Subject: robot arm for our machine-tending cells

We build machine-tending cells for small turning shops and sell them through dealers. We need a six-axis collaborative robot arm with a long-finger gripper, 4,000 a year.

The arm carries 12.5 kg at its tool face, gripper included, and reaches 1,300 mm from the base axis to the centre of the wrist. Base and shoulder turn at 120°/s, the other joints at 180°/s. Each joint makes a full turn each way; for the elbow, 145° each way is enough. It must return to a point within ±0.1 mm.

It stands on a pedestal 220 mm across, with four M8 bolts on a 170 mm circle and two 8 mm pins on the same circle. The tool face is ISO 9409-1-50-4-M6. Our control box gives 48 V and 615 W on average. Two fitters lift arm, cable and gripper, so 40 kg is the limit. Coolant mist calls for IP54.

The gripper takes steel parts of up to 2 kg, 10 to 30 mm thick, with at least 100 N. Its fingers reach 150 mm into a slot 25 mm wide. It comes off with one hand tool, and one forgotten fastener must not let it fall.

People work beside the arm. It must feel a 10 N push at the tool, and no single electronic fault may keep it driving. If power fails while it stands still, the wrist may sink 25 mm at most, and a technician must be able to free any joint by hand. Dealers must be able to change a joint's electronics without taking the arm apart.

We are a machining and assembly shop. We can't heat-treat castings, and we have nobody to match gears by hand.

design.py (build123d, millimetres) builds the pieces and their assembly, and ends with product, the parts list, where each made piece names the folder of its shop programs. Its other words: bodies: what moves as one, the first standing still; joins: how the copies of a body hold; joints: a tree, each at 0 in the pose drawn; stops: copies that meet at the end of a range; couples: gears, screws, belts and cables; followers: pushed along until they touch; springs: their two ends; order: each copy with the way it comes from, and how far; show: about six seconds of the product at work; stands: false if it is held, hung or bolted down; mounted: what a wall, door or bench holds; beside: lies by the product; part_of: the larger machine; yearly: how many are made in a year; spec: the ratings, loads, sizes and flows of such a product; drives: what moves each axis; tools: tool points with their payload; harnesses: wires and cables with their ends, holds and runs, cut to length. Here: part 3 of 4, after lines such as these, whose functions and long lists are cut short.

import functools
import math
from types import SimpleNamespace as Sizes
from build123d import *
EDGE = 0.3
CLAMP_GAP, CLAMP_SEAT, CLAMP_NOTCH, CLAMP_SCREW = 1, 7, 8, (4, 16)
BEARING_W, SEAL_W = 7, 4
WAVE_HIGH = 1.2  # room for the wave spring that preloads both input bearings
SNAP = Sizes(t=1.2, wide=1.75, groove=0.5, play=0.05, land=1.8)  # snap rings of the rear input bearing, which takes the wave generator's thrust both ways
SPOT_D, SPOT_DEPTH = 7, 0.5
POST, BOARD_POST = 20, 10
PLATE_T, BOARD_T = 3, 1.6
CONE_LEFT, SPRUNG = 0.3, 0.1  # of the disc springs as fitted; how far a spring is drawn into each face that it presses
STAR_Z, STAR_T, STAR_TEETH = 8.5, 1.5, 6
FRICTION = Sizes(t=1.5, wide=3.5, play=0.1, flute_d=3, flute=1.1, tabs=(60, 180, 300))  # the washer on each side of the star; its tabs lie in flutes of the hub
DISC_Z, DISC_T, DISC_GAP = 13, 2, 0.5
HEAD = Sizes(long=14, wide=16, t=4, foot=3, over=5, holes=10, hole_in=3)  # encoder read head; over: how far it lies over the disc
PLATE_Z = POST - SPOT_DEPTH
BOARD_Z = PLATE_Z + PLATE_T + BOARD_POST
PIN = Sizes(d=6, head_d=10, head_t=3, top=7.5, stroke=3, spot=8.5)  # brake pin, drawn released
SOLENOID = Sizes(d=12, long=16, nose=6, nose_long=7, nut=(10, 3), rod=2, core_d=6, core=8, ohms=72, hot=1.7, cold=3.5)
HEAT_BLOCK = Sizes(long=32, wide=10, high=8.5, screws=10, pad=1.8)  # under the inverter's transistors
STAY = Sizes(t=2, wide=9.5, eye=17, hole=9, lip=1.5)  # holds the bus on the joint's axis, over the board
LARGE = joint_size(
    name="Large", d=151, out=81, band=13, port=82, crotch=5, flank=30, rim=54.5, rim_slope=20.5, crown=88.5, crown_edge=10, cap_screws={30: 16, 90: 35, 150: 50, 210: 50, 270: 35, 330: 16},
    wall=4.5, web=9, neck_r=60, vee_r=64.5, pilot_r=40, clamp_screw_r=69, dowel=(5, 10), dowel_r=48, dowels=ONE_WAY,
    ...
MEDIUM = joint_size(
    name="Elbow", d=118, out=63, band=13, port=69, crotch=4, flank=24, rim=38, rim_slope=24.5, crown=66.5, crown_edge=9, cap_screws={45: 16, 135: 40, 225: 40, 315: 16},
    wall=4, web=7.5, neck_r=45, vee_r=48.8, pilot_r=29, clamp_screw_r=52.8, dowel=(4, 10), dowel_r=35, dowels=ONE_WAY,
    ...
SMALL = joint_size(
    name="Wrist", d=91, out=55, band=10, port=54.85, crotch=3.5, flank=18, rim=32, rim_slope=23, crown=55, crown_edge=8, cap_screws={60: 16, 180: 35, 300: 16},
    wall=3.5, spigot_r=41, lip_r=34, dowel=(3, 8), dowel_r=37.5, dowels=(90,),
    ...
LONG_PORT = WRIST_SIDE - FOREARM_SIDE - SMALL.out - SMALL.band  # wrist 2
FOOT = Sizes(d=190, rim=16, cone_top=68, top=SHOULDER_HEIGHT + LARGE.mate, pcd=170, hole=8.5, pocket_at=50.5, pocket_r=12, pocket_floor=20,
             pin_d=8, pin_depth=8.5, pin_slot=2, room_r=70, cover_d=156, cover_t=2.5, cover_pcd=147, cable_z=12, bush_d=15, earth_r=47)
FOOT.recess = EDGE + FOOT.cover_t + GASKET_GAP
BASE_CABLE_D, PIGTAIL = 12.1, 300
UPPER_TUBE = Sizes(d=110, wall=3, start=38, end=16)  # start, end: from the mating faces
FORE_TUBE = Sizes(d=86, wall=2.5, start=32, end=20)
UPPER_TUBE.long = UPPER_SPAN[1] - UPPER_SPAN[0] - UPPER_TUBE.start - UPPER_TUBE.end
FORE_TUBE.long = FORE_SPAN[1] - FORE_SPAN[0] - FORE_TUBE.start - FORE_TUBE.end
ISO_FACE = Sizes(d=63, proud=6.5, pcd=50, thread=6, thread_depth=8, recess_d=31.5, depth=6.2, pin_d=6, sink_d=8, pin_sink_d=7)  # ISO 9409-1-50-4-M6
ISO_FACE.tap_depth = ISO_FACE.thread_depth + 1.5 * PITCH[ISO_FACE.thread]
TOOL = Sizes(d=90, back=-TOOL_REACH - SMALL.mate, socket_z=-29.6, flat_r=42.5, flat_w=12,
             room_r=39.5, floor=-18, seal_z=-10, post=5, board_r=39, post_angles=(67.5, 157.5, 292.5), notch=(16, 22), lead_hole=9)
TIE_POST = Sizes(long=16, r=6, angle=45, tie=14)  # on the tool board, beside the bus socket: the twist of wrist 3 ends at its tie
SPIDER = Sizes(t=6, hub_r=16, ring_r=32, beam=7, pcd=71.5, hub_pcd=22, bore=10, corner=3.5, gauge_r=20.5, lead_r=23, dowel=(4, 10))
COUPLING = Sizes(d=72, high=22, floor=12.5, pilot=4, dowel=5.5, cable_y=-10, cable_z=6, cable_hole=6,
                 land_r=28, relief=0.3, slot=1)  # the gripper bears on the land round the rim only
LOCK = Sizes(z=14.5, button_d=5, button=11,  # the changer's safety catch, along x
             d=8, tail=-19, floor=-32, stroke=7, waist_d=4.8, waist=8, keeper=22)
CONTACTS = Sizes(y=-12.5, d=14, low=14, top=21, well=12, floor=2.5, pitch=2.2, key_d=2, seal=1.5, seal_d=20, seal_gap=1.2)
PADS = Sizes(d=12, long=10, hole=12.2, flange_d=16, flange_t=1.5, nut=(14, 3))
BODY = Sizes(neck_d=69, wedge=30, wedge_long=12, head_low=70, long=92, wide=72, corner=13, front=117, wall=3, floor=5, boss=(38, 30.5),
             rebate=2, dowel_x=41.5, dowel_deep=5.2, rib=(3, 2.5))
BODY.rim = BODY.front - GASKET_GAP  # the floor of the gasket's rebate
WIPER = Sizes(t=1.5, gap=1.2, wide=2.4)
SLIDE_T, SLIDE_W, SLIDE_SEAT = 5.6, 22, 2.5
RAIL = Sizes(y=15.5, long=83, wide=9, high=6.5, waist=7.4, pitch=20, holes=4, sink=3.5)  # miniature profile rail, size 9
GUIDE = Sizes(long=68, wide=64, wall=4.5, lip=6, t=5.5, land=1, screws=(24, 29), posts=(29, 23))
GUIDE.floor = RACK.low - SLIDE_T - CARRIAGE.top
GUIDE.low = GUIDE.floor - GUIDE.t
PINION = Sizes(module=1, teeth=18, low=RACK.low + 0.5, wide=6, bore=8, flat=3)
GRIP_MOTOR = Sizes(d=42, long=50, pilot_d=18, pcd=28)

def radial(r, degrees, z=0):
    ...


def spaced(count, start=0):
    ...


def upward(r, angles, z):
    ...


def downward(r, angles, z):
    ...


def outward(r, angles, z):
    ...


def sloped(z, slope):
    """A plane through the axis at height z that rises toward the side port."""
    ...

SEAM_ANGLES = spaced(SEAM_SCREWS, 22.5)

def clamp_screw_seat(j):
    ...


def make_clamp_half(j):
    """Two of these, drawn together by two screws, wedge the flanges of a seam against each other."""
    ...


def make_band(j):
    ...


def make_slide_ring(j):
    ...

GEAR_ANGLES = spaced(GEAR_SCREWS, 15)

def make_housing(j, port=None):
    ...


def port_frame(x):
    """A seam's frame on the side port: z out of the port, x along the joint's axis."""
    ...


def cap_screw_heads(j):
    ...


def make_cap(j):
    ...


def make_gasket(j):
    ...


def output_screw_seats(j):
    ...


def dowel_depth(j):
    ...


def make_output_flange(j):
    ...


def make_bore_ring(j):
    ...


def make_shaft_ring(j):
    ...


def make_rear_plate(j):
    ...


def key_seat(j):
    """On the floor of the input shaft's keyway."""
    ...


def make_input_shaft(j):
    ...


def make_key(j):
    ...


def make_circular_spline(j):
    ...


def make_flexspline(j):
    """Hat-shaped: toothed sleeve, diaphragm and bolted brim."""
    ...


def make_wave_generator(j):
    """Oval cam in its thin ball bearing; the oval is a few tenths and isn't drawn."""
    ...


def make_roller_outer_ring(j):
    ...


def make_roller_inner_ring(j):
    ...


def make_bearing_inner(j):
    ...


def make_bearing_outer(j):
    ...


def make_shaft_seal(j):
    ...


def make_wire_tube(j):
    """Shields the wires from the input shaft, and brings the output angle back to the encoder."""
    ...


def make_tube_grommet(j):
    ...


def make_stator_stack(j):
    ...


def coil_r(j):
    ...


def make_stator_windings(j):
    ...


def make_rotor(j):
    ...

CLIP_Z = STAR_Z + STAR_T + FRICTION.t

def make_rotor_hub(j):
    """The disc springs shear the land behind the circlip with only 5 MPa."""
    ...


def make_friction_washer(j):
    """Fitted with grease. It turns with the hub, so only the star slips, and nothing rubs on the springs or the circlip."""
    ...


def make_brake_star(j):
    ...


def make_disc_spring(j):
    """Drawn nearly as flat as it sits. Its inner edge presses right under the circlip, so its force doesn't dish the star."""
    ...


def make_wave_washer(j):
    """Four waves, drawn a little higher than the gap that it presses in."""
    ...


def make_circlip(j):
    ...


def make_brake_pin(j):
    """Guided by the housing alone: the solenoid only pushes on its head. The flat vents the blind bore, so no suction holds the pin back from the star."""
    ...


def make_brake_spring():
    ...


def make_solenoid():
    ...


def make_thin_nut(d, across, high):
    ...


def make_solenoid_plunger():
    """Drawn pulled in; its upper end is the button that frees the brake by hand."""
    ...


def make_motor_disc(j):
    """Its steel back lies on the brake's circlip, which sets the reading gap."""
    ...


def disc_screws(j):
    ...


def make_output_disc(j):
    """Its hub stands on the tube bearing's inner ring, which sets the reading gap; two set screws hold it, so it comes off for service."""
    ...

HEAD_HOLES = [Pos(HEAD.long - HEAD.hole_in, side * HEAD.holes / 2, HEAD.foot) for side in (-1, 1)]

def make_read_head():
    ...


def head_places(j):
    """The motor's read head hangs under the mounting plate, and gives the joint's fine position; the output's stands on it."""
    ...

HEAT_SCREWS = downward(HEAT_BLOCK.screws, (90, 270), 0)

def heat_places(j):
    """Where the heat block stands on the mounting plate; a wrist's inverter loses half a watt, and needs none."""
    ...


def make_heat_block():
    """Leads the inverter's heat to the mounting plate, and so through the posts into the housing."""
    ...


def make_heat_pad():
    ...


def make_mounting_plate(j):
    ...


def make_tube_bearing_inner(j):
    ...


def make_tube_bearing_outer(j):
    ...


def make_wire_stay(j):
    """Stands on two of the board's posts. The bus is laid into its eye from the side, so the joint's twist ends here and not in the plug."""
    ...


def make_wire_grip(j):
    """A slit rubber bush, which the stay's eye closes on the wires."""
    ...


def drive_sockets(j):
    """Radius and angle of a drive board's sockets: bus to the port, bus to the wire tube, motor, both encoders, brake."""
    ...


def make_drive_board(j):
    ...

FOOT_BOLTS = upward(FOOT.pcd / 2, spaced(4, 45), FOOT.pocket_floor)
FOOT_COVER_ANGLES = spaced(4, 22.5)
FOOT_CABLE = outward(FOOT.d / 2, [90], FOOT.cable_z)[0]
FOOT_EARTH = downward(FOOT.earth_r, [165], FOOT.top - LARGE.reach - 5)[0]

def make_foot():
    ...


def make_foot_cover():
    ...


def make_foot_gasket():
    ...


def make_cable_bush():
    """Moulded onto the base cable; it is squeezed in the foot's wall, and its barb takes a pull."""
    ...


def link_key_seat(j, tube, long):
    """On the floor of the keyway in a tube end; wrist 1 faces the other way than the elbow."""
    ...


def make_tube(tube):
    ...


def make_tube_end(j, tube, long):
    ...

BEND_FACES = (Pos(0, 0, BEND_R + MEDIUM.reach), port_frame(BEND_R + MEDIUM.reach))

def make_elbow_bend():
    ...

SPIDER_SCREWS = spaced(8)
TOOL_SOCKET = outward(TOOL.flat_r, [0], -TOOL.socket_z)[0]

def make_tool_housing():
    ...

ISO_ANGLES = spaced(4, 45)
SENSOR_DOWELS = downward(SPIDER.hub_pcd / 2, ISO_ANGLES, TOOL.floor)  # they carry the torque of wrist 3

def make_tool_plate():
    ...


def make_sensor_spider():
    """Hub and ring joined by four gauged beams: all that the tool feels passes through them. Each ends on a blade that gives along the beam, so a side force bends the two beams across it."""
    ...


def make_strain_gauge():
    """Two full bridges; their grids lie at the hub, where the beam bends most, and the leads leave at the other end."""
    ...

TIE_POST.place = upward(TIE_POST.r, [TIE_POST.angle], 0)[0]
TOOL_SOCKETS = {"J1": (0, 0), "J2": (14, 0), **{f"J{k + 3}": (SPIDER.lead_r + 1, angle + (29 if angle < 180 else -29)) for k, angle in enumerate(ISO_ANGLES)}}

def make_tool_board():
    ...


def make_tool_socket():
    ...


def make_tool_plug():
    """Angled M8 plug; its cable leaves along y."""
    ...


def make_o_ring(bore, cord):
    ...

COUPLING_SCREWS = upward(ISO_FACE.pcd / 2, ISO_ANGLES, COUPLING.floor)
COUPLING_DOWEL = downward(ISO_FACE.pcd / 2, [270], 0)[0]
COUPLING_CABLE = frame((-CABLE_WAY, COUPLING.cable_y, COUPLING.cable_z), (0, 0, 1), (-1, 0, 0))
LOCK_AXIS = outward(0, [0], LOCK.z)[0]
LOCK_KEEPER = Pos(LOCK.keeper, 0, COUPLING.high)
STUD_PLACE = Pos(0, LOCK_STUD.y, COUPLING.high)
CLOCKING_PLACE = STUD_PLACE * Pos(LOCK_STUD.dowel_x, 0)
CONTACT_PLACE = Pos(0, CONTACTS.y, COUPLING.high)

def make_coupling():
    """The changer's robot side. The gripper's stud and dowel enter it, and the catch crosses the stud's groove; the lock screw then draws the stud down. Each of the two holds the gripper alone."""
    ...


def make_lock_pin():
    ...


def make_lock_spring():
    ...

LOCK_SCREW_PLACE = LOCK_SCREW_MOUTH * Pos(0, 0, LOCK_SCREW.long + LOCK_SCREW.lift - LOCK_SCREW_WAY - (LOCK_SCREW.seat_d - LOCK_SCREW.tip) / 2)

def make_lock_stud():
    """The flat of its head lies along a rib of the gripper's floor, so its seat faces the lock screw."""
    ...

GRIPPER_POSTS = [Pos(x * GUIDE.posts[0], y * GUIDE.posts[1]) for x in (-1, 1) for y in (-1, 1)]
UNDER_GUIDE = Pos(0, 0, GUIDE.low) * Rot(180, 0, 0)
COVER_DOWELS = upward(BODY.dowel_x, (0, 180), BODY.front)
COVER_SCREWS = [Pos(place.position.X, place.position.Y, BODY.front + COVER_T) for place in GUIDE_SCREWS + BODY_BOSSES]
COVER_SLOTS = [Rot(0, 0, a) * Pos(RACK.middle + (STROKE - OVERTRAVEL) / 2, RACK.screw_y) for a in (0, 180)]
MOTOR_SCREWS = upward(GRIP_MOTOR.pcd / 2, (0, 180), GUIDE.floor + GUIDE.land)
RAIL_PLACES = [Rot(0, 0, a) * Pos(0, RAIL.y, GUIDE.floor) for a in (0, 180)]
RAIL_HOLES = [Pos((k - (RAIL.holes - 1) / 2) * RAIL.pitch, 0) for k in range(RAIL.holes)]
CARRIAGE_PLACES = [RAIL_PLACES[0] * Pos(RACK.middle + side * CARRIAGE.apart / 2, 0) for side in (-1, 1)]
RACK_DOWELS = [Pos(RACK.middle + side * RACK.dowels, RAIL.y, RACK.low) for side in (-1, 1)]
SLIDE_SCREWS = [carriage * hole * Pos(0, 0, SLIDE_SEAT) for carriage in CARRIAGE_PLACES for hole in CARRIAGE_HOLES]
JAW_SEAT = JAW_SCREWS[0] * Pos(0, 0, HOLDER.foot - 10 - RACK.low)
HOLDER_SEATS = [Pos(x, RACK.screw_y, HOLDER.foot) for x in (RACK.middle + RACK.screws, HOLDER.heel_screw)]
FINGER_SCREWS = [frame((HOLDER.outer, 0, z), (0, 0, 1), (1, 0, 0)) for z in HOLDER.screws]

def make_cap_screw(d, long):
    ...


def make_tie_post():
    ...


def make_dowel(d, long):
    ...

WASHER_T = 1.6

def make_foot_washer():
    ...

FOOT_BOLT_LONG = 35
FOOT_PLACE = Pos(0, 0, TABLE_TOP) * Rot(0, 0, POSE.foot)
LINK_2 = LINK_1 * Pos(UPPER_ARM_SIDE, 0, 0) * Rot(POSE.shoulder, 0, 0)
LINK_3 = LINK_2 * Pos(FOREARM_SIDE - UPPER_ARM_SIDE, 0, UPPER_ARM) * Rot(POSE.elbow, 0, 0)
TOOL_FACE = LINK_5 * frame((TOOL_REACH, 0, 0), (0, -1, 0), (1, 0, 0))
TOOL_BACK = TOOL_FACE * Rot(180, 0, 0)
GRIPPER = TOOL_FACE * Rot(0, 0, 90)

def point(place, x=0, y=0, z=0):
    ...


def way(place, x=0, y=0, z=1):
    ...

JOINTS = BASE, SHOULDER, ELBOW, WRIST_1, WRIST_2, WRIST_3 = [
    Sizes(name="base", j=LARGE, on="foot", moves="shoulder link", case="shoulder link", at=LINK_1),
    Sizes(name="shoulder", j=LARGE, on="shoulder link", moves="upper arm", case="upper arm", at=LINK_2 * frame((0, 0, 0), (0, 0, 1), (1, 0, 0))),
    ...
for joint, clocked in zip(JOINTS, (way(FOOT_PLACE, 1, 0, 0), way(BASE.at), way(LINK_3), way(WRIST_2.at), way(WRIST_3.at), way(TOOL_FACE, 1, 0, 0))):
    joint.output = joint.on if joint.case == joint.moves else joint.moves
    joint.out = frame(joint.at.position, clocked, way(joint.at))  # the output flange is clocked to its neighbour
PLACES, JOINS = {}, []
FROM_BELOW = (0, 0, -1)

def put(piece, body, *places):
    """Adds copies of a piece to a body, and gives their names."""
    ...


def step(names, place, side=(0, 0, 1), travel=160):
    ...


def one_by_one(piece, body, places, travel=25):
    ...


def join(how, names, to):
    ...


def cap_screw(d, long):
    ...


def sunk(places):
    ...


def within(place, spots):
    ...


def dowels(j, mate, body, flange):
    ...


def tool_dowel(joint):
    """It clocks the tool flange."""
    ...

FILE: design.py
def close_seam(j, mate, body, female, male):
    """Clamp or screws of one seam, then its band."""
    if j.clamped:
        sides = [mate * Rot(0, 0, a) for a in (0, 180)]
        under = put(f"{j.name} clamp half", body, *sides)
        steps = [step([half], side, (0, 1, 0), j.r) for half, side in zip(under, sides)]
        steps += one_by_one(cap_screw(*CLAMP_SCREW), body, [side * clamp_screw_seat(j) for side in sides], 45)
        join("clamp", under, female)
        join("clamp", under, male)
    else:
        steps = one_by_one("Sunk screw M3x8", body, sunk(within(mate, outward(j.under_band, SEAM_ANGLES, j.band / 2))), 10)
    band = put(f"{j.name} seam band", body, mate * Pos(0, 0, j.reach - j.band))
    return [*steps, {"put": band, "in_place": "opened"}]

def build_gear_unit(joint):
    """The groups of the input shaft, the steps that stack the gear in the housing, and those of the brake star."""
    j, at, out, case, output, size = joint.j, joint.at, joint.out, joint.case, joint.output, joint.j.name
    spins = f"{joint.name} rotor"
    plate, seal = put(f"{size} rear plate", case, at), put(f"{size} shaft seal", case, at * Pos(0, 0, j.shoulder - 1) * Rot(180, 0, 0))
    inner, outer = (put(f"{size} bearing {ring} ring", body, at * Pos(0, 0, j.rear_bearing)) for ring, body in (("inner", spins), ("outer", case)))
    joint.shaft, joint.cam = put(f"{size} input shaft", spins, at), put(f"{size} wave generator", spins, at)
    joint.flexspline, joint.ring = put(f"{size} flexspline", case, at), put(f"{size} circular spline", output, out)
    rollers = put(f"{size} roller bearing outer ring", case, at) + put(f"{size} roller bearing inner ring", output, out)
    hub, joint.rotor = put(f"{size} rotor hub", spins, at), put(f"{size} rotor", spins, at)
    star_place = at * Pos(0, 0, j.deck + STAR_Z)
    key = put(f"{size} key", spins, at * key_seat(j))
    # The disc springs clamp the star between two friction washers: it holds the load, and slips before the gear is harmed
    joint.discs = put(f"{size} disc spring", spins, *(star_place * Pos(0, 0, k * j.slip.t - j.slip_gap - SPRUNG) for k in range(j.slip.count)))
    joint.star = put(f"{size} brake star", f"{joint.name} brake star", star_place * Rot(0, 0, j.brake_at + 180 / STAR_TEETH))
    joint.washers = put(f"{size} friction washer", spins, *(star_place * Pos(0, 0, z) for z in (-FRICTION.t, STAR_T)))
    clip = put(f"{size} circlip", spins, at * Pos(0, 0, j.deck + CLIP_Z))
    disc = put(f"{size} motor encoder disc", spins, at * Pos(0, 0, j.deck + DISC_Z))
    join("press", seal + outer, plate)
    front = [put(f"{size} bearing {ring} ring", body, out * Pos(0, 0, j.seat - BEARING_W))[0] for ring, body in (("inner", spins), ("outer", output))]
    join("press", inner + front[:1] + hub, joint.shaft)
    join("glue", joint.cam, joint.shaft)
    join("glue", joint.rotor, hub)
    join("glue", disc, hub)  # with a medium retaining compound: it pulls off for service
    shaft_ring, bore_ring = put(f"{size} shaft ring", spins, at * Pos(0, 0, j.rear_bearing + BEARING_W)), put(f"{size} bore ring", case, at * Pos(0, 0, j.rear_bearing - SNAP.t))
    screws = put(cap_screw(*j.gear_screw), case, *within(at, downward(j.gear_pcd / 2, GEAR_ANGLES, j.ring_top + 0.5)))
    groups = [{"group": f"{joint.name} rotor set", "steps": [{"put": hub}, step(joint.rotor, at, FROM_BELOW)]},
              {"group": f"{joint.name} shaft set", "steps": [{"put": joint.shaft}, step(inner + outer, at), step(shaft_ring, at)]},
              {"group": f"{joint.name} input", "steps": [{"put": plate}, *(step(names, at, FROM_BELOW) for names in (seal, [f"@{joint.name} shaft set"], bore_ring)),
                                                         step(key, at * key_seat(j), travel=15), step([f"@{joint.name} rotor set"], at)]}]
    stack = [step(names, at, FROM_BELOW) for names in ([f"@{joint.name} input"], joint.flexspline, joint.cam, rollers, screws, joint.ring, front)]
    return groups, stack, [step([name], at) for name in joint.discs + joint.washers[:1] + joint.star + joint.washers[1:] + clip + disc]


def build_joint(joint):
    """Places all pieces of one joint but its wire stay and cap, and gives the groups in which it is built on the bench."""
    j, at, out, case, output, size = joint.j, joint.at, joint.out, joint.case, joint.output, joint.j.name
    joint.housing = put("Long wrist housing" if joint is WRIST_2 else f"{size} housing", case, at)
    joint.stator, joint.windings = put(f"{size} stator", case, at), put(f"{size} stator windings", case, at)
    join("glue", joint.stator, joint.housing)
    groups, gear_steps, brake_steps = build_gear_unit(joint)
    steps = [{"put": joint.housing}, step(joint.stator + joint.windings, at), *gear_steps]

    # Output flange, with the wire tube and the spring for the input shaft's front bearing
    joint.flange, tube = put(f"{size} output flange", output, out), put(f"{size} wire tube", output, out)
    seal = put(f"{size} shaft seal", output, out * Pos(0, 0, j.front_seal))
    washer = put(f"{size} wave washer", output, out * Pos(0, 0, j.seat - BEARING_W - WAVE_HIGH - SPRUNG))
    join("press", tube + seal, joint.flange)
    last = tool_dowel(joint) if joint is WRIST_3 else dowels(j, out * Pos(0, 0, j.mate), output, joint.flange)
    groups.append({"group": f"{joint.name} output", "steps": [{"put": joint.flange}, step(tube, at), step(seal, at), step(washer, at), last]})
    slide_ring = put(f"{size} slide ring", case, at * Pos(0, 0, -j.out))
    steps += [step(names, at, FROM_BELOW) for names in ([f"@{joint.name} output"], put(cap_screw(*j.ring_screw), output, *within(out, output_screw_seats(j))), slide_ring)]

    # Brake: the spring lifts the pin's head into the star's way unless the solenoid holds it down
    deck = at * Pos(0, 0, j.deck)
    joint.pin_place = deck * upward(j.pin_r, [j.brake_at], 0)[0]
    joint.spring = put("Brake spring", case, joint.pin_place * Pos(0, 0, -SPOT_DEPTH))
    joint.pin = put("Wrist brake pin" if j is SMALL else "Brake pin", f"{joint.name} brake pin", joint.pin_place * Pos(0, 0, PIN.top))
    joint.solenoid, joint.plunger = (put(piece, body, joint.pin_place * Pos(0, 0, PLATE_Z + PLATE_T)) for piece, body in (("Brake solenoid", case), ("Brake solenoid plunger", f"{joint.name} plunger")))
    steps += [step(joint.spring, at), step(joint.pin, at), *brake_steps, step(put(f"Standoff M3x{POST}", case, *within(deck, upward(j.post_r, j.posts, -SPOT_DEPTH))), at)]

    # Mounting plate with the tube's bearing, both read heads, solenoid and heat block, then output encoder and drive board
    joint.plate_place = deck * Pos(0, 0, PLATE_Z)
    joint.plate = put(f"{size} mounting plate", case, joint.plate_place)
    bearing = [put(f"{size} tube bearing {ring} ring", body, joint.plate_place * Pos(0, 0, PLATE_T))[0] for ring, body in (("inner", output), ("outer", case))]
    join("press", bearing[:1], tube)
    join("press", bearing[1:], joint.plate)
    joint.heads, on_plate = [], [{"put": joint.plate}, step(bearing, at)]
    for head in within(joint.plate_place, head_places(j)):
        joint.heads += put("Encoder read head", case, head)
        on_plate += [step(joint.heads[-1:], head), step(put(cap_screw(2, 6), case, *within(head, HEAD_HOLES)), head)]
    nut = put("Solenoid nut", case, joint.pin_place * Pos(0, 0, PLATE_Z - SOLENOID.nut[1]) * Rot(0, 0, 30))
    on_plate += [step(joint.solenoid + joint.plunger, at), step(nut, at, FROM_BELOW)]
    for place in within(joint.plate_place, heat_places(j)):
        block, pad = put("Heat block", case, place), put("Heat pad", case, place * Pos(0, 0, HEAT_BLOCK.high))
        join("glue", pad, block)
        on_plate += [step(block, at), step(put(cap_screw(3, 8), case, *within(place * Pos(0, 0, -PLATE_T), HEAT_SCREWS)), at, FROM_BELOW), step(pad, at)]
    groups.append({"group": f"{joint.name} encoder plate", "steps": on_plate})
    disc_place = joint.plate_place * Pos(0, 0, PLATE_T + HEAD.t + DISC_GAP)
    disc = put(f"{size} output encoder disc", output, disc_place)
    grommet = put(f"{size} tube grommet", output, out * Pos(0, 0, j.tube_top))
    join("press", grommet, tube)
    joint.board = put(f"{size} drive board", case, deck * Pos(0, 0, BOARD_Z))
    joint.tie_post = put(f"Standoff M3x{BOARD_POST}", case, joint.plate_place * Pos(j.tie_post_r, 0, PLATE_T))
    steps += [step(names, at) for names in ([f"@{joint.name} encoder plate"], put(cap_screw(3, 8), case, *within(deck, upward(j.post_r, j.posts, PLATE_Z + PLATE_T))), disc)]
    steps += one_by_one("Set screw M2x3", output, within(disc_place, disc_screws(j)), 8)
    under, over = (within(deck, upward(j.board_post_r, j.posts, z)) for z in (PLATE_Z + PLATE_T, BOARD_Z + BOARD_T))
    steps += [step(names, at) for names in (
        grommet, joint.tie_post, put(f"Standoff M3x{BOARD_POST}", case, *under), joint.board, put(f"Standoff M3x{BOARD_POST}", case, *over[:2]), put("Pan screw M3x6", case, over[2]))]
    return [*groups, {"group": f"{joint.name} joint", "steps": steps}]


def close_stay(joint):
    """Once the bus and its plug have passed the open wire tube: the stay goes on with the wires in its slot, and the slit bush is laid round them and pressed into its eye."""
    j, case = joint.j, joint.case
    joint.stay_place = joint.at * Pos(0, 0, j.deck + BOARD_Z + BOARD_T + BOARD_POST)
    stay, joint.grip = put(f"{j.name} wire stay", case, joint.stay_place), put("Large wire grip" if j is LARGE else "Wire grip", case, joint.stay_place)
    join("press", joint.grip, stay)
    screws = put("Pan screw M3x6", case, *within(joint.stay_place, upward(j.board_post_r, j.posts[:2], STAY.t)))
    return [step(names, joint.at, travel=40) for names in (stay, screws, joint.grip)]


def close_cap(joint):
    j, at, case = joint.j, joint.at, joint.case
    screws = [put(f"Torx screw M3x{long}", case, at * head)[0] for long, head in zip(j.cap_screws.values(), cap_screw_heads(j))]
    return [step(names, at, travel=70) for names in (put(f"{j.name} cap gasket", case, at * Location(sloped(j.rim, j.rim_slope))), put(f"{j.name} cap", case, at), screws)]


def build_link(name, body, tube, tube_place, near, far):
    """A tube with its two keyed and bonded ends; near and far are (piece, joint size, mating frame)."""
    middle = put(name, body, tube_place)
    groups, steps, both = [], [{"put": middle}], []
    for (piece, j, mate), long in ((near, tube.start), (far, tube.end)):
        both.append(put(piece, body, mate))
        join("glue", both[-1], middle)
        seat = mate * link_key_seat(j, tube, long)
        groups.append({"group": piece.lower(), "steps": [{"put": both[-1]}, dowels(j, mate, body, both[-1]), step(put("Large key", body, seat), seat, travel=15)]})
        steps.append(step([f"@{piece.lower()}"], mate, FROM_BELOW, 40))
    return [*groups, {"group": name.lower(), "steps": steps}], *both


GAUGE_PLACES = within(TOOL_BACK, upward(SPIDER.gauge_r, ISO_ANGLES, SPIDER.t - TOOL.floor))
TOOL_BOARD = TOOL_BACK * Pos(0, 0, SPIDER.t + TOOL.post - TOOL.floor)
TOOL_PLUG = TOOL_BACK * TOOL_SOCKET * Pos(0, 0, 3.5)


def build_tool_flange():
    back = TOOL_BACK * Pos(0, 0, SPIDER.t - TOOL.floor)
    spider, gauges = put("Sensor spider", "hand", back * Pos(0, 0, -SPIDER.t)), put("Strain gauge", "hand", *GAUGE_PLACES)
    join("glue", gauges, spider)
    plate, pins = put("Tool plate", "hand", TOOL_FACE), put("Sensor dowel", "hand", *(TOOL_FACE * hole * Pos(0, 0, -dowel_depth(SPIDER)) for hole in SENSOR_DOWELS))
    dowel = put("Coupling dowel", "hand", GRIPPER * COUPLING_DOWEL * Pos(0, 0, -5))  # it goes into the bare plate, so the sensor never bears the press
    join("press", pins + dowel, plate)
    sensor = [{"put": plate}, step(dowel, TOOL_FACE, travel=20), *(step(names, back, travel=40) for names in (
        put("Tool plate seal", "hand", TOOL_FACE * Pos(0, 0, TOOL.seal_z)), pins, spider, put(cap_screw(4, 12), "hand", *within(back, upward(SPIDER.hub_pcd / 2, spaced(4), 0))), gauges))]
    post = TOOL_BOARD * TIE_POST.place
    board = [{"put": put("Tool board", "hand", TOOL_BOARD)}, step(put("Tie post", "hand", post * Pos(0, 0, BOARD_T)), back, travel=20), *one_by_one("Pan screw M3x6", "hand", [post * Rot(180, 0, 0)])]
    flange = [{"put": put("Tool housing", "hand", TOOL_BACK)}, *(step(names, back, travel=70) for names in (
        ["@force sensor"], put(cap_screw(3, 12), "hand", *within(back, upward(SPIDER.pcd / 2, SPIDER_SCREWS, 0))),
        put(f"Standoff M3x{TOOL.post}", "hand", *within(back, upward(SPIDER.pcd / 2, TOOL.post_angles, 0))), ["@tool board"],
        put("Pan screw M3x5", "hand", *within(TOOL_BOARD, upward(SPIDER.pcd / 2, TOOL.post_angles, BOARD_T))))),
        *one_by_one("Tool socket", "hand", [TOOL_BACK * TOOL_SOCKET])]
    return [{"group": "force sensor", "steps": sensor}, {"group": "tool board", "steps": board}, {"group": "tool flange", "steps": flange}]


GRIPPER_BOARD = GRIPPER * UNDER_GUIDE * Pos(0, 0, TOOL.post)
FINGERS = (("upper finger", GRIPPER), ("lower finger", GRIPPER * Rot(0, 0, 180)))


def build_gripper_drive():
    """Guides, motor, racks and board, which hang from the cover."""
    at, motor = GRIPPER, GRIPPER * Pos(0, 0, GUIDE.low)
    shaft, pinion = put("Gripper motor shaft", "pinion", motor), put("Pinion", "pinion", at * Pos(0, 0, PINION.low))
    join("glue", pinion, shaft)
    steps = [{"put": put("Rack guide", "hand", at)}, step(put("Gripper motor", "hand", motor) + shaft, at, FROM_BELOW), step(put("Sunk screw M3x10", "hand", *sunk(within(at, MOTOR_SCREWS))), at)]
    for body, side in FINGERS:
        rail = side * RAIL_PLACES[0]
        slide, pins = put("Jaw slide", body, side), put("Wrist dowel", body, *within(side * Pos(0, 0, -SLIDE_T), RACK_DOWELS))
        join("press", pins, slide)
        steps += [step(put("Rail", "hand", rail), at), step(put(cap_screw(3, 8), "hand", *within(rail * Pos(0, 0, RAIL.high - RAIL.sink), RAIL_HOLES)), at),
                  *(step(names, side, (1, 0, 0), 100) for names in (put("Carriage", body, *within(side, CARRIAGE_PLACES)), slide)),
                  *(step(names, at) for names in (put(cap_screw(3, 5), body, *within(side, SLIDE_SCREWS)), pins, put("Rack", body, side)))]
    cover, wipers = put("Gripper cover", "hand", at), put("Jaw wiper", "hand", *within(at * Pos(0, 0, BODY.front - WIPER.t), COVER_SLOTS))
    join("glue", wipers, cover)
    steps += [step(names, at) for names in (pinion, ["@gripper cover"], put("Sunk screw M3x8", "hand", *sunk(within(at, COVER_SCREWS[:4]))))]
    steps += [step(names, at, FROM_BELOW) for names in (
        put(f"Standoff M3x{TOOL.post}", "hand", *within(at * UNDER_GUIDE, GRIPPER_POSTS)), put("Gripper board", "hand", GRIPPER_BOARD),
        put("Pan screw M3x5", "hand", *within(GRIPPER_BOARD * Pos(0, 0, BOARD_T), GRIPPER_POSTS)))]
    return [{"group": "gripper cover", "steps": [{"put": cover}, step(wipers, at, FROM_BELOW)]}, {"group": "gripper drive", "steps": steps}]


def build_coupling():
    at, lock = GRIPPER, GRIPPER * LOCK_AXIS
    coupling, contacts = put("Coupling", "hand", at), put("Spring contacts", "hand", at * CONTACT_PLACE)
    sleeve = put("Cable sleeve", "hand", at * COUPLING_CABLE)
    join("press", sleeve, coupling)
    join("glue", contacts, coupling)  # potted, which also seals the well
    return {"group": "coupling", "steps": [
        {"put": coupling}, step(sleeve, at * COUPLING_CABLE), step(put("Lock spring", "hand", lock * Pos(0, 0, LOCK.floor)), lock), step(put("Lock pin", "release button", lock), lock),
        *(step(names, at) for names in (put("Set screw M3x4", "hand", at * LOCK_KEEPER * Pos(0, 0, -0.8)), contacts, put("Contact seal", "hand", at * CONTACT_PLACE * Pos(0, 0, -CONTACTS.seal_gap / 2))))]}


def build_gripper():
    """The groups that are built on the bench, and the steps that put them on the arm."""
    at, groups = GRIPPER, build_gripper_drive()
    shell, stud, pads = put("Gripper body", "hand", at), put("Lock stud", "hand", at * STUD_PLACE), put("Contact pads", "hand", at * CONTACT_PLACE)
    clocking, pins = put("Coupling dowel", "hand", at * CLOCKING_PLACE * Pos(0, 0, -5)), put("Wrist dowel", "hand", *within(at * Pos(0, 0, -BODY.dowel_deep), COVER_DOWELS))
    join("glue", stud, shell)  # its head takes the pull; retaining compound fills and seals its seat
    join("press", clocking + pins, shell)
    hand = [{"put": shell}, *(step(names, at, FROM_BELOW, 20) for names in (clocking, pads)), *(step(names, at) for names in (
        put("Contact nut", "hand", at * CONTACT_PLACE * Pos(0, 0, BODY.floor)), stud, pins, put("Gripper gasket", "hand", at * Pos(0, 0, BODY.rim)), ["@gripper drive"],
        put("Sunk screw M3x8", "hand", *sunk(within(at, COVER_SCREWS[4:])))))]
    for body, side in FINGERS:
        hand += [step(put("Jaw", body, side), side), step(put(cap_screw(4, 25), body, side * JAW_SEAT), side)]
    for body, side in FINGERS:
        groups.append({"group": body, "steps": [
            {"put": put("Finger holder", body, side)}, step(put("Finger", body, side), side, (-1, 0, 0)), step(put("Sunk screw M3x10", body, *sunk(within(side, FINGER_SCREWS))), side, (1, 0, 0))]})
        hand += [step([f"@{body}"], side, travel=240), step([put(cap_screw(4, long), body, side * seat)[0] for long, seat in zip((35, 16), HOLDER_SEATS)], side)]
    groups += [{"group": "gripper", "steps": hand}, build_coupling()]
    pressed = {"Lock pin-1": [LOCK.stroke * v for v in way(at, -1, 0, 0)]}
    return groups, [step(["@coupling"], at, travel=60), step(put(cap_screw(6, 20), "hand", *within(at, COUPLING_SCREWS)), at, travel=60),
                    step(put("Tool plug", "hand", TOOL_PLUG), TOOL_PLUG, travel=20), {**step(["@gripper"], at, travel=45), "aside": pressed},
                    *one_by_one("Lock screw", "hand", [at * LOCK_SCREW_PLACE])]


EARTH_LUG_T = 0.8


def build_foot():
    foot, bush = put("Foot", "foot", FOOT_PLACE), put("Cable bush", "foot", FOOT_PLACE * FOOT_CABLE)
    join("press", bush, foot)
    plug = put("Base plug", "foot", FOOT_PLACE * FOOT_CABLE * Pos(0, 0, PIGTAIL))
    return [{"put": foot}, step(bush, FOOT_PLACE * FOOT_CABLE, travel=40), step(plug, FOOT_PLACE, travel=40), *one_by_one("Earth screw", "foot", [FOOT_PLACE * FOOT_EARTH * Pos(0, 0, EARTH_LUG_T)], 100)]


def build_arm():
    """The whole order of assembly."""
    first = build_foot()
    order = [group for joint in JOINTS for group in build_joint(joint)]
    shoulder_port, elbow_port = (joint.at * port_frame(joint.j.port + joint.j.reach) for joint in (SHOULDER, ELBOW))
    bend_mouth, wrist_port = LINK_3 * BEND_FACES[0], WRIST_1.at * port_frame(SMALL.port)
    upper, flare, collar = build_link("Upper tube", "upper arm", UPPER_TUBE, shoulder_port * Pos(0, 0, UPPER_TUBE.start), ("Upper tube flare", LARGE, shoulder_port), ("Upper tube collar", MEDIUM, elbow_port))
    fore, fore_flare, fore_collar = build_link("Forearm tube", "forearm", FORE_TUBE, bend_mouth * Pos(0, 0, FORE_TUBE.start), ("Forearm flare", MEDIUM, bend_mouth), ("Forearm collar", SMALL, wrist_port))
    bend = put("Elbow bend", "forearm", LINK_3)
    order += [*upper, *fore, *build_tool_flange()]
    hand_groups, hand_steps = build_gripper()
    order += [*hand_groups, *first]
    output = lambda joint: joint.out * Pos(0, 0, joint.j.mate)
    # what comes, from which side, and the seam that holds it: size, mating frame, body, female and male flange
    for comes, side, *seam in (
            ("@base joint", 1, LARGE, output(BASE), "foot", ["Foot-1"], BASE.flange),
            ("@shoulder joint", 1, LARGE, output(SHOULDER), "shoulder link", BASE.housing, SHOULDER.flange),
            ("@upper tube", 1, LARGE, shoulder_port, "upper arm", SHOULDER.housing, flare),
            ("@elbow joint", -1, MEDIUM, elbow_port, "upper arm", ELBOW.housing, collar),
            (bend[0], -1, MEDIUM, output(ELBOW), "forearm", bend, ELBOW.flange),
            ("@forearm tube", 1, MEDIUM, bend_mouth, "forearm", bend, fore_flare),
            ("@wrist 1 joint", -1, SMALL, wrist_port, "forearm", WRIST_1.housing, fore_collar),
            ("@wrist 2 joint", -1, SMALL, output(WRIST_1), "link 4", WRIST_2.housing, WRIST_1.flange),
            ("@wrist 3 joint", -1, SMALL, output(WRIST_2), "link 5", WRIST_3.housing, WRIST_2.flange),
            ("@tool flange", -1, SMALL, output(WRIST_3), "hand", ["Tool housing-1"], WRIST_3.flange)):
        order += [step([comes], seam[1], (0, 0, side), 30), *close_seam(*seam)]
    order += [one for close in (close_stay, close_cap) for joint in JOINTS for one in close(joint)]
    cover = FOOT_PLACE * Pos(0, 0, EDGE)
    order += [step(names, cover, FROM_BELOW, 20) for names in (
        put("Foot gasket", "foot", cover * Pos(0, 0, FOOT.cover_t)), put("Foot cover", "foot", cover), put("Sunk screw M3x8", "foot", *sunk(within(cover, downward(FOOT.cover_pcd / 2, FOOT_COVER_ANGLES, 0)))))]
    order += [{"put": put(piece, "foot", place * Pos(0, 0, z)), "path": [[0, 0, 38], [100 * v for v in way(place, 1, 0, 0)]]}
              for place in within(FOOT_PLACE, FOOT_BOLTS) for piece, z in (("Foot washer", 0), ("Foot bolt", WASHER_T))]
    return order + hand_steps


ORDER = build_arm()


# ================================================================ wiring
# Rails: 48 V runs to every board beside the RS-485 pair. The control box's 13 A fuse guards three AWG20 pairs (16 A) to the shoulder and two AWG18 pairs (14.4 A) to the elbow;
# a 6.3 A fuse on the elbow's board guards the two AWG24 PTFE pairs (8 A) from there to the tool, and the controller keeps the three wrists together to 5 A.
# Each drive board has a 100 V converter for 12 V (gate drivers), and one behind that for 3.3 V (processors, encoders). The tool board has the same 100 V converter for 5 V,
# and behind it one linear regulator for the logic and one for the gauges. The control box's brake resistor keeps the bus under 56 V.
# The tool's 24 V, 1.1 A, passes an electronic fuse that opens at 1.3 A and resets itself; no contact behind it bears less than 1.5 A. It is on only while a tool's bus resistor is sensed.
# Each motor has its board's inverter (J3), each encoder an input (J4, J5), each brake a fused 48 V feed and two low-side switches in series (J6).
# A second processor on each board reads both encoders and all three phase currents too, and compares them with the first over a link of their own.
# It switches the 12 V of the gate drivers and one of the brake's switches: either processor alone takes the torque off and sets the brake.
# The stop buttons are wired to the control box: the drives brake to rest, then it cuts the 48 V, and the springs set the pins in stars that stand still.
def lead(place, r, angle, z):
    return point(place, *radial(r, angle, z))


def socket(board, ref):
    return {"board": board[0], "ref": ref}


def leads_of(unit, place, pitch):
    """A unit's own wires, which leave along the place's z in a row along its y."""
    return {"on": unit, "by": "lead", "at": point(place), "out": way(place), "row": way(place, 0, 1, 0), "pitch": pitch}


def straight(name, after, unit, plug, run, wires, **how):
    """From a unit to its socket, pin for pin; wires: (net, size and colour, amps)."""
    return {"name": name, "after": after, "ends": {"unit": unit, "plug": plug}, "runs": [{"via": ["unit", *run, "plug"], **how}],
            "wires": [[net, f"unit.{pin}", f"plug.{pin}", kind, amps] for pin, (net, kind, amps) in enumerate(wires, 1)]}


def twisted(*via):
    return {"via": list(via), "cover": "twisted"}


def sensor_wires(*signals, supply="+3V3"):
    return [(net, f"AWG30 silicone {colour}", 0.03) for net, colour in ((supply, "red"), *zip(signals, ("yellow", "white", "green", "blue")), ("GND", "black"))]


def board_top(j):
    return j.deck + BOARD_Z + BOARD_T


def inside_joint(joint):
    """Motor, encoder and brake leads: they rise beside the board and come down on their sockets."""
    j, at, top, spots, after = joint.j, joint.at, board_top(joint.j), drive_sockets(joint.j), joint.board[0]
    beside, arch, cut = j.board_r + 4.5, top + (21 if j is SMALL else 22.6), LEAD_LENGTHS[j.name]
    low, wall = j.deck + j.d / 42, j.r - j.wall - j.d / 44  # the motor leads are dressed along deck and wall, clear of the brake star
    over = lambda ref, high: lead(at, (beside + spots[ref][0]) / 2, spots[ref][1], top + high)
    phases = [(net, f"{j.phase_wire} silicone {colour}", j.phase_amps / j.phase_leads) for net, colour in zip("UVW", ("brown", "black", "grey")) for _ in range(j.phase_leads)]
    return [
        straight(f"{joint.name} motor leads", after, leads_of(joint.windings[0], at * outward(coil_r(j), [j.leads_at], low)[0], 2.6), socket(joint.board, "J3"),
                 [cut[0], lead(at, wall, j.leads_at, low), lead(at, wall - (j is SMALL), j.leads_at, arch), lead(at, *spots["J3"], arch)], phases, dressed=True),
        *(straight(f"{joint.name} {name} encoder leads", after, leads_of(head, joint.plate_place * place * Pos(HEAD.long, 0, HEAD.t / 2) * Rot(0, 90, 0), 1), {**socket(joint.board, ref), "keyed": "by colour"},
                   [long, lead(at, beside, angle, j.deck + PLATE_Z + 8), lead(at, beside, spots[ref][1], top + 5), over(ref, 12)], sensor_wires(f"CLOCK_{k}", f"DATA_{k}"), cover="twisted")
          for k, name, ref, head, place, angle, long in zip((1, 2), ("motor", "output"), ("J4", "J5"), joint.heads, head_places(j), j.heads_at, cut[1:])),
        straight(f"{joint.name} brake leads", after, leads_of(joint.solenoid[0], joint.pin_place * Pos(-4, 0, PLATE_Z + PLATE_T + SOLENOID.long), 1.25), socket(joint.board, "J6"),
                 [cut[3], lead(at, j.pin_r - 8, j.brake_at, top + 13)], [("+48V_BRAKE", "AWG28 silicone red", 0.17), ("BRAKE", "AWG28 silicone blue", 0.17)], cover="twisted")]


def bus_wires(first, second, pairs, amps, size, supply="+48V"):
    """first, second: (end, pins in a row of its plug, or None where they are numbered across the rows)."""
    pins = lambda k, row: [f"{end}.{k + 1 + row * columns if columns else 2 * k + 1 + row}" for end, columns in (first, second)]
    return [[net, *pins(0, row), f"AWG26 PTFE flex {colour}", 0.05] for row, net, colour in ((0, "BUS_A", "white"), (1, "BUS_B", "black"))] + [
        [net, *pins(k + 1, row), f"{size} PTFE flex {colour}", round(amps / pairs, 1)] for k in range(pairs) for row, net, colour in ((0, supply, "red"), (1, "GND", "black"))]


def to_the_stay(joint):
    """From the centre socket over to the axis."""
    j = joint.j
    r, angle = j.centre_socket
    return twisted("centre", STAY_LOOPS[j.name], lead(joint.at, r / 2, angle, min(j.crown - 6, board_top(j) + 29)), "stay")


def down_the_tube(joint):
    return [point(joint.at, 0, 0, joint.j.shoulder), point(joint.at, 0, 0, joint.j.nose + 5)]


def stay(joint):
    return {"by": joint.grip[0], "at": point(joint.stay_place, 0, 0, STAY.t / 2), "along": way(joint.at, 0, 0, -1), "after": joint.grip[0]}


def centre_socket(joint):
    return {**socket(joint.board, "J2"), "after": joint.grip[0]}


def tie(joint):
    j = joint.j
    return {"tie": joint.tie_post[0], "at": point(joint.plate_place, j.tie_post_r + 4.7 + 0.5 * j.bus_pins, 0, PLATE_T + BOARD_POST / 2), "along": way(joint.at)}


def from_tie(joint):
    """From the tie up to the port socket."""
    j = joint.j
    return [PORT_LOOP, point(joint.at, j.board_r + 6, 0, board_top(j) + 14), point(joint.at, j.board_r - 1, 0, board_top(j) + 23)]


def through_joint(turning, tied, long, between, pairs, amps, size):
    """One section of the bus: it twists in the wire tube of one joint, between that joint's stay and a tie in the port of its neighbour."""
    return {"name": f"bus through {turning.name}", "after": tied.board[0], "ends": {"centre": centre_socket(turning), "port": socket(tied.board, "J1")},
            "holds": {"stay": stay(turning), "tie": tie(tied)}, "runs": [to_the_stay(turning), twisted("stay", long, *down_the_tube(turning), *between, "tie", *from_tie(tied), "port")],
            "wires": bus_wires(("centre", turning.j.bus_pins), ("port", tied.j.bus_pins), pairs, amps, size, "+48V_FUSED>+48V" if turning is ELBOW else "+48V")}


def base_cable():
    at, ring = FOOT_PLACE * FOOT_CABLE, FOOT_PLACE * FOOT_EARTH
    wires = bus_wires(("strip", LARGE.bus_pins), ("centre", LARGE.bus_pins), 3, 12.8, "AWG20") + [["PE", "strip.9", "earth.1", "AWG18 silicone green-yellow", 0]]
    cores = [[net, pin, pin, f"{kind.split()[-1]} {kind.split()[0]}", amps] for net, end, _, kind, amps in wires for pin in end.split(".")[1:]]
    return {"name": "base cable", "after": "@base joint",
            "ends": {"plug": {"on": "Base plug-1", "by": "mould", "at": point(at, 0, 0, PIGTAIL), "out": way(at, 0, 0, -1)}, "strip": {"by": "strip", "at": point(at, 0, 0, -42), "along": way(at, 0, 0, -1)},
                     "earth": {"on": "Earth screw-1", "by": "ring M4", "at": point(ring), "out": way(FOOT_PLACE, 1, 1.5, 0), "row": way(ring)}, "centre": centre_socket(BASE)},
            "holds": {"bush": {"by": "Cable bush-1", "at": point(at, 0, 0, -3), "along": way(at, 0, 0, -1)}, "stay": stay(BASE)},
            "runs": [["plug", PIGTAIL + 4, "bush", 39, "strip"], twisted("strip", 270, point(FOOT_PLACE, 0, 10, 30), *down_the_tube(BASE)[::-1], "stay"), to_the_stay(BASE),
                     ["strip", 100, point(FOOT_PLACE, -25, 35, 50), "earth"]],
            "cables": [{"kind": "9x0.5 screened PVC cable", "d": BASE_CABLE_D, "from": "plug", "to": "strip", "cores": cores}], "wires": wires}


def upper_arm_bus():
    return {"name": "bus through upper arm", "after": SHOULDER.board[0], "ends": {"shoulder": socket(SHOULDER.board, "J1"), "elbow": {**socket(ELBOW.board, "J1"), "keyed": "by label", "after": "@elbow joint"}},
            "holds": {"low": tie(SHOULDER), "high": {**tie(ELBOW), "after": "@elbow joint"}},
            "runs": [twisted("low", *from_tie(SHOULDER), "shoulder"), twisted("low", 540, *(point(LINK_2, 0, 0, z) for z in (120, 300, 510)), "high", *from_tie(ELBOW), "elbow")],
            "wires": bus_wires(("shoulder", LARGE.bus_pins), ("elbow", MEDIUM.bus_pins), 2, 7, "AWG18")}


def gauge_nets(k):
    return [f"BRIDGE_{bridge}{side}" for bridge in (2 * k, 2 * k + 1) for side in "AB"]

def hand_wiring():
    tabs, contacts = SPIDER.lead_r - SPIDER.gauge_r, GRIPPER * CONTACT_PLACE
    feed = (("BUS_A", "1", "white", 0.05), ("BUS_B", "2", "brown", 0.05), ("+24V", "5", "grey", TOOL_AMPS), ("GND", "8", "red", TOOL_AMPS))  # with the tool connector's pins
    tool, gripper, sleeve = ["Tool board-1"], ["Gripper board-1"], GRIPPER * COUPLING_CABLE
    tool_nets = zip("TOOL_A TOOL_B IN_1 IN_0 +24V OUT_1 OUT_0 GND".split(), "white brown green yellow grey pink blue red".split())
    motor_nets = zip("MOTOR_1 MOTOR_2 +24V BRAKE +3V3 COUNT_A COUNT_B GND".split(), "red black orange blue violet yellow white green".split())
    return [
        # Plugged and tied in the open tool flange; its other plug goes up the wire tube ahead of the flange, and comes down with it for service
        {"name": "bus through wrist 3", "after": "Tool socket-1", "ends": {"centre": centre_socket(WRIST_3), "tool": socket(tool, "J1")},
         "holds": {"stay": stay(WRIST_3), "tie": {"tie": "Tie post-1", "at": point(TOOL_BOARD, 0, 0, BOARD_T + TIE_POST.tie), "along": way(TOOL_BOARD, 0, 0, -1)}},
         "runs": [to_the_stay(WRIST_3), twisted("stay", 113, "tie", 4.5, "tool")], "wires": bus_wires(("centre", SMALL.bus_pins), ("tool", None), 2, 0.8, WRIST_WIRE)},
        *(straight(f"gauge {k} leads", "@tool board", leads_of(f"Strain gauge-{k}", place * Pos(tabs, 0, 0.4), 0.85), {**socket(tool, f"J{k + 2}"), "keyed": "by label"},
                   [34, point(place, tabs, 0, 14), lead(TOOL_BOARD, *TOOL_SOCKETS[f"J{k + 2}"], 12)], sensor_wires(*gauge_nets(k - 1), supply="+3V3_QUIET"), cover="twisted") for k, place in enumerate(GAUGE_PLACES, 1)),
        straight("tool socket leads", "Tool socket-1", leads_of("Tool socket-1", TOOL_BACK * TOOL_SOCKET * Pos(0, 0, -4) * Rot(0, 180, 0), 1), {**socket(tool, "J2"), "fitted_in_place": True}, [20],
                 [(net, f"AWG26 PTFE flex {colour}", TOOL_AMPS if net in ("+24V", "GND") else 0.1) for net, colour in tool_nets]),
        {"name": "gripper cable", "after": "Tool plug-1",
         "ends": {"plug": {"on": "Tool socket-1", "drawn": "Tool plug-1", "by": "M8 8", "fitted_in_place": True, "at": point(TOOL_PLUG, 0, 20, 12.5), "out": way(TOOL_PLUG, 0, 1, 0)},
                  "strip": {"by": "strip", "at": point(sleeve, 0, 0, -16), "along": way(sleeve, 0, 0, -1), "body": "hand"},
                  "pins": leads_of("Spring contacts-1", contacts * Pos(0, 0, CONTACTS.low - COUPLING.high) * Rot(180, 0, 0), 1)},
         "holds": {"sleeve": {"by": "Cable sleeve-1", "at": point(sleeve), "along": way(sleeve, 0, 0, -1)}}, "runs": [["plug", 130, point(sleeve, 0, 0, 36), "sleeve", 16, "strip"], ["strip", 23, "pins"]],
         "cables": [{"kind": "4x0.14 PUR cable", "d": 4, "from": "plug", "to": "strip", "cores": [[net, pin, str(k), colour, amps] for k, (net, pin, colour, amps) in enumerate(feed, 1)]}],
         "wires": [[net, f"strip.{k}", f"pins.{k}", f"0.14 mm2 {colour}", amps] for k, (net, _, colour, amps) in enumerate(feed, 1)]},
        straight("gripper contact leads", "Contact nut-1", leads_of("Contact pads-1", contacts * Pos(0, 0, PADS.long), 1), socket(gripper, "J1"),
                 [100, *(lead(GRIPPER, r, angle, z) for r, angle, z in ((20, 240, 33), (26, 215, 40), (26, 190, 56)))], [(net, f"AWG26 PTFE flex {colour}", amps) for net, _, colour, amps in feed], cover="twisted"),
        straight("gripper motor leads", "Gripper board-1", leads_of("Gripper motor-1", GRIPPER * downward(15, [30], GUIDE.low - GRIP_MOTOR.long)[0], 1), socket(gripper, "J2"),
                 [60, *(lead(GRIPPER, r, angle, z) for r, angle, z in ((21, 25, 32), (26, 15, 40), (26, 5, 56)))],
                 [(net, f"AWG28 silicone {colour}", 0.75 if "MOTOR" in net else 0.1) for net, colour in motor_nets])]


LEAD_LENGTHS = {"Large": (79, 70, 65, 22), "Elbow": (77, 55, 55, 22), "Wrist": (77, 50, 50, 22)}  # motor, both encoders, brake
STAY_LOOPS = {"Large": 49, "Elbow": 39, "Wrist": 35}
PORT_LOOP = 48
TOOL_AMPS = 1.1
WRIST_WIRE = "AWG24"  # two thin pairs in place of one thick one: they bear a full turn each way in 105 mm, less than the 113 mm that twist in wrist 3
HARNESSES = [
    *(harness for joint in JOINTS for harness in inside_joint(joint)),
    base_cable(),
    through_joint(SHOULDER, BASE, 210, [], 3, 10, "AWG20"),
    upper_arm_bus(),
    through_joint(ELBOW, WRIST_1, 715, [point(LINK_3, *p) for p in ((20, 0, 20), (0, 0, 120), (0, 0, 490))], 2, 5, WRIST_WIRE),
    through_joint(WRIST_1, WRIST_2, 145, [], 2, 5, WRIST_WIRE),
    through_joint(WRIST_2, WRIST_3, 140, [], 2, 3.8, WRIST_WIRE),
    *hand_wiring()]


def copies(piece, shape):
    return [place * shape for place in PLACES[piece]]


if __name__ == "__main__":
    assembly = Compound(children=[
        *copies("Foot", make_foot()),  # Foot
        *copies("Foot cover", make_foot_cover()),  # Foot cover
        *copies("Foot gasket", make_foot_gasket()),  # Foot gasket
        *copies("Cable bush", make_cable_bush()),  # Cable bush
        *copies("Earth screw", make_cap_screw(4, 6)),  # Earth screw
        *copies("Foot washer", make_foot_washer()),  # Foot washer
        *copies("Foot bolt", make_cap_screw(8, FOOT_BOLT_LONG)),  # Foot bolt
        *copies("Large housing", make_housing(LARGE)),  # Large housing
        *copies("Large cap", make_cap(LARGE)),  # Large cap
        *copies("Large cap gasket", make_gasket(LARGE)),  # Large cap gasket
        *copies("Large seam band", make_band(LARGE)),  # Large seam band
        *copies("Large slide ring", make_slide_ring(LARGE)),  # Large slide ring
        *copies("Large clamp half", make_clamp_half(LARGE)),  # Large clamp half
        *copies("Large output flange", make_output_flange(LARGE)),  # Large output flange
        *copies("Large rear plate", make_rear_plate(LARGE)),  # Large rear plate
        *copies("Large input shaft", make_input_shaft(LARGE)),  # Large input shaft
        *copies("Large circular spline", make_circular_spline(LARGE)),  # Large circular spline
        *copies("Large flexspline", make_flexspline(LARGE)),  # Large flexspline
        *copies("Large wave generator", make_wave_generator(LARGE)),  # Large wave generator
        *copies("Large roller bearing outer ring", make_roller_outer_ring(LARGE)),  # Large roller bearing outer ring
        *copies("Large roller bearing inner ring", make_roller_inner_ring(LARGE)),  # Large roller bearing inner ring
        *copies("Large bearing inner ring", make_bearing_inner(LARGE)),  # Large bearing inner ring
        *copies("Large bearing outer ring", make_bearing_outer(LARGE)),  # Large bearing outer ring
        *copies("Large shaft seal", make_shaft_seal(LARGE)),  # Large shaft seal
        *copies("Large wire tube", make_wire_tube(LARGE)),  # Large wire tube
        *copies("Large tube grommet", make_tube_grommet(LARGE)),  # Large tube grommet
        *copies("Large tube bearing inner ring", make_tube_bearing_inner(LARGE)),  # Large tube bearing inner ring
        *copies("Large tube bearing outer ring", make_tube_bearing_outer(LARGE)),  # Large tube bearing outer ring
        *copies("Large shaft ring", make_shaft_ring(LARGE)),  # Large shaft ring
        *copies("Large bore ring", make_bore_ring(LARGE)),  # Large bore ring
        *copies("Large wire stay", make_wire_stay(LARGE)),  # Large wire stay
        *copies("Large stator", make_stator_stack(LARGE)),  # Large stator
        *copies("Large stator windings", make_stator_windings(LARGE)),  # Large stator windings
        *copies("Large rotor", make_rotor(LARGE)),  # Large rotor
        *copies("Large rotor hub", make_rotor_hub(LARGE)),  # Large rotor hub
        *copies("Large key", make_key(LARGE)),  # Large key
        *copies("Large wave washer", make_wave_washer(LARGE)),  # Large wave washer
        *copies("Large disc spring", make_disc_spring(LARGE)),  # Large disc spring
        *copies("Large friction washer", make_friction_washer(LARGE)),  # Large friction washer
        *copies("Large brake star", make_brake_star(LARGE)),  # Large brake star
        *copies("Large circlip", make_circlip(LARGE)),  # Large circlip
        *copies("Large motor encoder disc", make_motor_disc(LARGE)),  # Large motor encoder disc
        *copies("Large output encoder disc", make_output_disc(LARGE)),  # Large output encoder disc
        *copies("Large mounting plate", make_mounting_plate(LARGE)),  # Large mounting plate
        *copies("Large drive board", make_drive_board(LARGE)),  # Large drive board
        *copies("Large dowel", make_dowel(*LARGE.dowel)),  # Large dowel
        *copies("Elbow housing", make_housing(MEDIUM)),  # Elbow housing
        *copies("Elbow cap", make_cap(MEDIUM)),  # Elbow cap
        *copies("Elbow cap gasket", make_gasket(MEDIUM)),  # Elbow cap gasket
        *copies("Elbow seam band", make_band(MEDIUM)),  # Elbow seam band
        *copies("Elbow slide ring", make_slide_ring(MEDIUM)),  # Elbow slide ring
        *copies("Elbow clamp half", make_clamp_half(MEDIUM)),  # Elbow clamp half
        *copies("Elbow output flange", make_output_flange(MEDIUM)),  # Elbow output flange
        *copies("Elbow rear plate", make_rear_plate(MEDIUM)),  # Elbow rear plate
        *copies("Elbow input shaft", make_input_shaft(MEDIUM)),  # Elbow input shaft
        *copies("Elbow circular spline", make_circular_spline(MEDIUM)),  # Elbow circular spline
        *copies("Elbow flexspline", make_flexspline(MEDIUM)),  # Elbow flexspline
        *copies("Elbow wave generator", make_wave_generator(MEDIUM)),  # Elbow wave generator
        *copies("Elbow roller bearing outer ring", make_roller_outer_ring(MEDIUM)),  # Elbow roller bearing outer ring
        *copies("Elbow roller bearing inner ring", make_roller_inner_ring(MEDIUM)),  # Elbow roller bearing inner ring
        *copies("Elbow bearing inner ring", make_bearing_inner(MEDIUM)),  # Elbow bearing inner ring
        *copies("Elbow bearing outer ring", make_bearing_outer(MEDIUM)),  # Elbow bearing outer ring
        *copies("Elbow shaft seal", make_shaft_seal(MEDIUM)),  # Elbow shaft seal
        *copies("Elbow wire tube", make_wire_tube(MEDIUM)),  # Elbow wire tube
        *copies("Elbow tube grommet", make_tube_grommet(MEDIUM)),  # Elbow tube grommet
        *copies("Elbow tube bearing inner ring", make_tube_bearing_inner(MEDIUM)),  # Elbow tube bearing inner ring
        *copies("Elbow tube bearing outer ring", make_tube_bearing_outer(MEDIUM)),  # Elbow tube bearing outer ring
        *copies("Elbow shaft ring", make_shaft_ring(MEDIUM)),  # Elbow shaft ring
        *copies("Elbow bore ring", make_bore_ring(MEDIUM)),  # Elbow bore ring
        *copies("Elbow wire stay", make_wire_stay(MEDIUM)),  # Elbow wire stay
        *copies("Elbow stator", make_stator_stack(MEDIUM)),  # Elbow stator
        *copies("Elbow stator windings", make_stator_windings(MEDIUM)),  # Elbow stator windings
        *copies("Elbow rotor", make_rotor(MEDIUM)),  # Elbow rotor
        *copies("Elbow rotor hub", make_rotor_hub(MEDIUM)),  # Elbow rotor hub
        *copies("Elbow key", make_key(MEDIUM)),  # Elbow key
        *copies("Elbow wave washer", make_wave_washer(MEDIUM)),  # Elbow wave washer
        *copies("Elbow disc spring", make_disc_spring(MEDIUM)),  # Elbow disc spring
        *copies("Elbow friction washer", make_friction_washer(MEDIUM)),  # Elbow friction washer
        *copies("Elbow brake star", make_brake_star(MEDIUM)),  # Elbow brake star
        *copies("Elbow circlip", make_circlip(MEDIUM)),  # Elbow circlip
        *copies("Elbow motor encoder disc", make_motor_disc(MEDIUM)),  # Elbow motor encoder disc
        *copies("Elbow output encoder disc", make_output_disc(MEDIUM)),  # Elbow output encoder disc
        *copies("Elbow mounting plate", make_mounting_plate(MEDIUM)),  # Elbow mounting plate
        *copies("Elbow drive board", make_drive_board(MEDIUM)),  # Elbow drive board
        *copies("Elbow dowel", make_dowel(*MEDIUM.dowel)),  # Elbow dowel
        *copies("Wrist housing", make_housing(SMALL)),  # Wrist housing
        *copies("Wrist cap", make_cap(SMALL)),  # Wrist cap
        *copies("Wrist cap gasket", make_gasket(SMALL)),  # Wrist cap gasket
        *copies("Wrist seam band", make_band(SMALL)),  # Wrist seam band
        *copies("Wrist slide ring", make_slide_ring(SMALL)),  # Wrist slide ring
        *copies("Wrist output flange", make_output_flange(SMALL)),  # Wrist output flange
        *copies("Wrist rear plate", make_rear_plate(SMALL)),  # Wrist rear plate
        *copies("Wrist input shaft", make_input_shaft(SMALL)),  # Wrist input shaft
        *copies("Wrist circular spline", make_circular_spline(SMALL)),  # Wrist circular spline
        *copies("Wrist flexspline", make_flexspline(SMALL)),  # Wrist flexspline
        *copies("Wrist wave generator", make_wave_generator(SMALL)),  # Wrist wave generator
        *copies("Wrist roller bearing outer ring", make_roller_outer_ring(SMALL)),  # Wrist roller bearing outer ring
        *copies("Wrist roller bearing inner ring", make_roller_inner_ring(SMALL)),  # Wrist roller bearing inner ring
        *copies("Wrist bearing inner ring", make_bearing_inner(SMALL)),  # Wrist bearing inner ring
        *copies("Wrist bearing outer ring", make_bearing_outer(SMALL)),  # Wrist bearing outer ring
        *copies("Wrist shaft seal", make_shaft_seal(SMALL)),  # Wrist shaft seal
        *copies("Wrist wire tube", make_wire_tube(SMALL)),  # Wrist wire tube
        *copies("Wrist tube grommet", make_tube_grommet(SMALL)),  # Wrist tube grommet
        *copies("Wrist tube bearing inner ring", make_tube_bearing_inner(SMALL)),  # Wrist tube bearing inner ring
        *copies("Wrist tube bearing outer ring", make_tube_bearing_outer(SMALL)),  # Wrist tube bearing outer ring
        *copies("Wrist shaft ring", make_shaft_ring(SMALL)),  # Wrist shaft ring
        *copies("Wrist bore ring", make_bore_ring(SMALL)),  # Wrist bore ring
        *copies("Wrist wire stay", make_wire_stay(SMALL)),  # Wrist wire stay
        *copies("Wrist stator", make_stator_stack(SMALL)),  # Wrist stator
        *copies("Wrist stator windings", make_stator_windings(SMALL)),  # Wrist stator windings
        *copies("Wrist rotor", make_rotor(SMALL)),  # Wrist rotor
        *copies("Wrist rotor hub", make_rotor_hub(SMALL)),  # Wrist rotor hub
        *copies("Wrist key", make_key(SMALL)),  # Wrist key
        *copies("Wrist wave washer", make_wave_washer(SMALL)),  # Wrist wave washer
        *copies("Wrist disc spring", make_disc_spring(SMALL)),  # Wrist disc spring
        *copies("Wrist friction washer", make_friction_washer(SMALL)),  # Wrist friction washer
        *copies("Wrist brake star", make_brake_star(SMALL)),  # Wrist brake star
        *copies("Wrist circlip", make_circlip(SMALL)),  # Wrist circlip
        *copies("Wrist motor encoder disc", make_motor_disc(SMALL)),  # Wrist motor encoder disc
        *copies("Wrist output encoder disc", make_output_disc(SMALL)),  # Wrist output encoder disc
        *copies("Wrist mounting plate", make_mounting_plate(SMALL)),  # Wrist mounting plate
        *copies("Wrist drive board", make_drive_board(SMALL)),  # Wrist drive board
        *copies("Wrist dowel", make_dowel(*SMALL.dowel)),  # Wrist dowel
        *copies("Long wrist housing", make_housing(SMALL, LONG_PORT)),  # Long wrist housing
        *copies("Heat block", make_heat_block()),  # Heat block
        *copies("Heat pad", make_heat_pad()),  # Heat pad
        *copies("Large wire grip", make_wire_grip(LARGE)),  # Large wire grip
        *copies("Wire grip", make_wire_grip(SMALL)),  # Wire grip
        *copies("Brake pin", make_brake_pin(LARGE)),  # Brake pin
        *copies("Wrist brake pin", make_brake_pin(SMALL)),  # Wrist brake pin
        *copies("Brake spring", make_brake_spring()),  # Brake spring
        *copies("Brake solenoid", make_solenoid()),  # Brake solenoid
        *copies("Brake solenoid plunger", make_solenoid_plunger()),  # Brake solenoid plunger
        *copies("Solenoid nut", make_thin_nut(SOLENOID.nose, *SOLENOID.nut)),  # Solenoid nut
        *copies("Encoder read head", make_read_head()),  # Encoder read head
        *copies("Upper tube", make_tube(UPPER_TUBE)),  # Upper tube
        *copies("Upper tube flare", make_tube_end(LARGE, UPPER_TUBE, UPPER_TUBE.start)),  # Upper tube flare
        *copies("Upper tube collar", make_tube_end(MEDIUM, UPPER_TUBE, UPPER_TUBE.end)),  # Upper tube collar
        *copies("Elbow bend", make_elbow_bend()),  # Elbow bend
        *copies("Forearm tube", make_tube(FORE_TUBE)),  # Forearm tube
        *copies("Forearm flare", make_tube_end(MEDIUM, FORE_TUBE, FORE_TUBE.start)),  # Forearm flare
        *copies("Forearm collar", make_tube_end(SMALL, FORE_TUBE, FORE_TUBE.end)),  # Forearm collar
        *copies("Tool housing", make_tool_housing()),  # Tool housing
        *copies("Tool plate", make_tool_plate()),  # Tool plate
        *copies("Tool plate seal", make_o_ring(61, 1.5)),  # Tool plate seal
        *copies("Sensor spider", make_sensor_spider()),  # Sensor spider
        *copies("Sensor dowel", make_dowel(*SPIDER.dowel)),  # Sensor dowel
        *copies("Strain gauge", make_strain_gauge()),  # Strain gauge
        *copies("Tool board", make_tool_board()),  # Tool board
        *copies("Tie post", make_tie_post()),  # Tie post
        *copies("Tool socket", make_tool_socket()),  # Tool socket
        *copies("Tool plug", make_tool_plug()),  # Tool plug
        *copies("Coupling", make_coupling()),  # Coupling
        *copies("Coupling dowel", make_dowel(ISO_FACE.pin_d, 10)),  # Coupling dowel
        *copies("Lock pin", make_lock_pin()),  # Lock pin
        *copies("Lock spring", make_lock_spring()),  # Lock spring
        *copies("Lock stud", make_lock_stud()),  # Lock stud
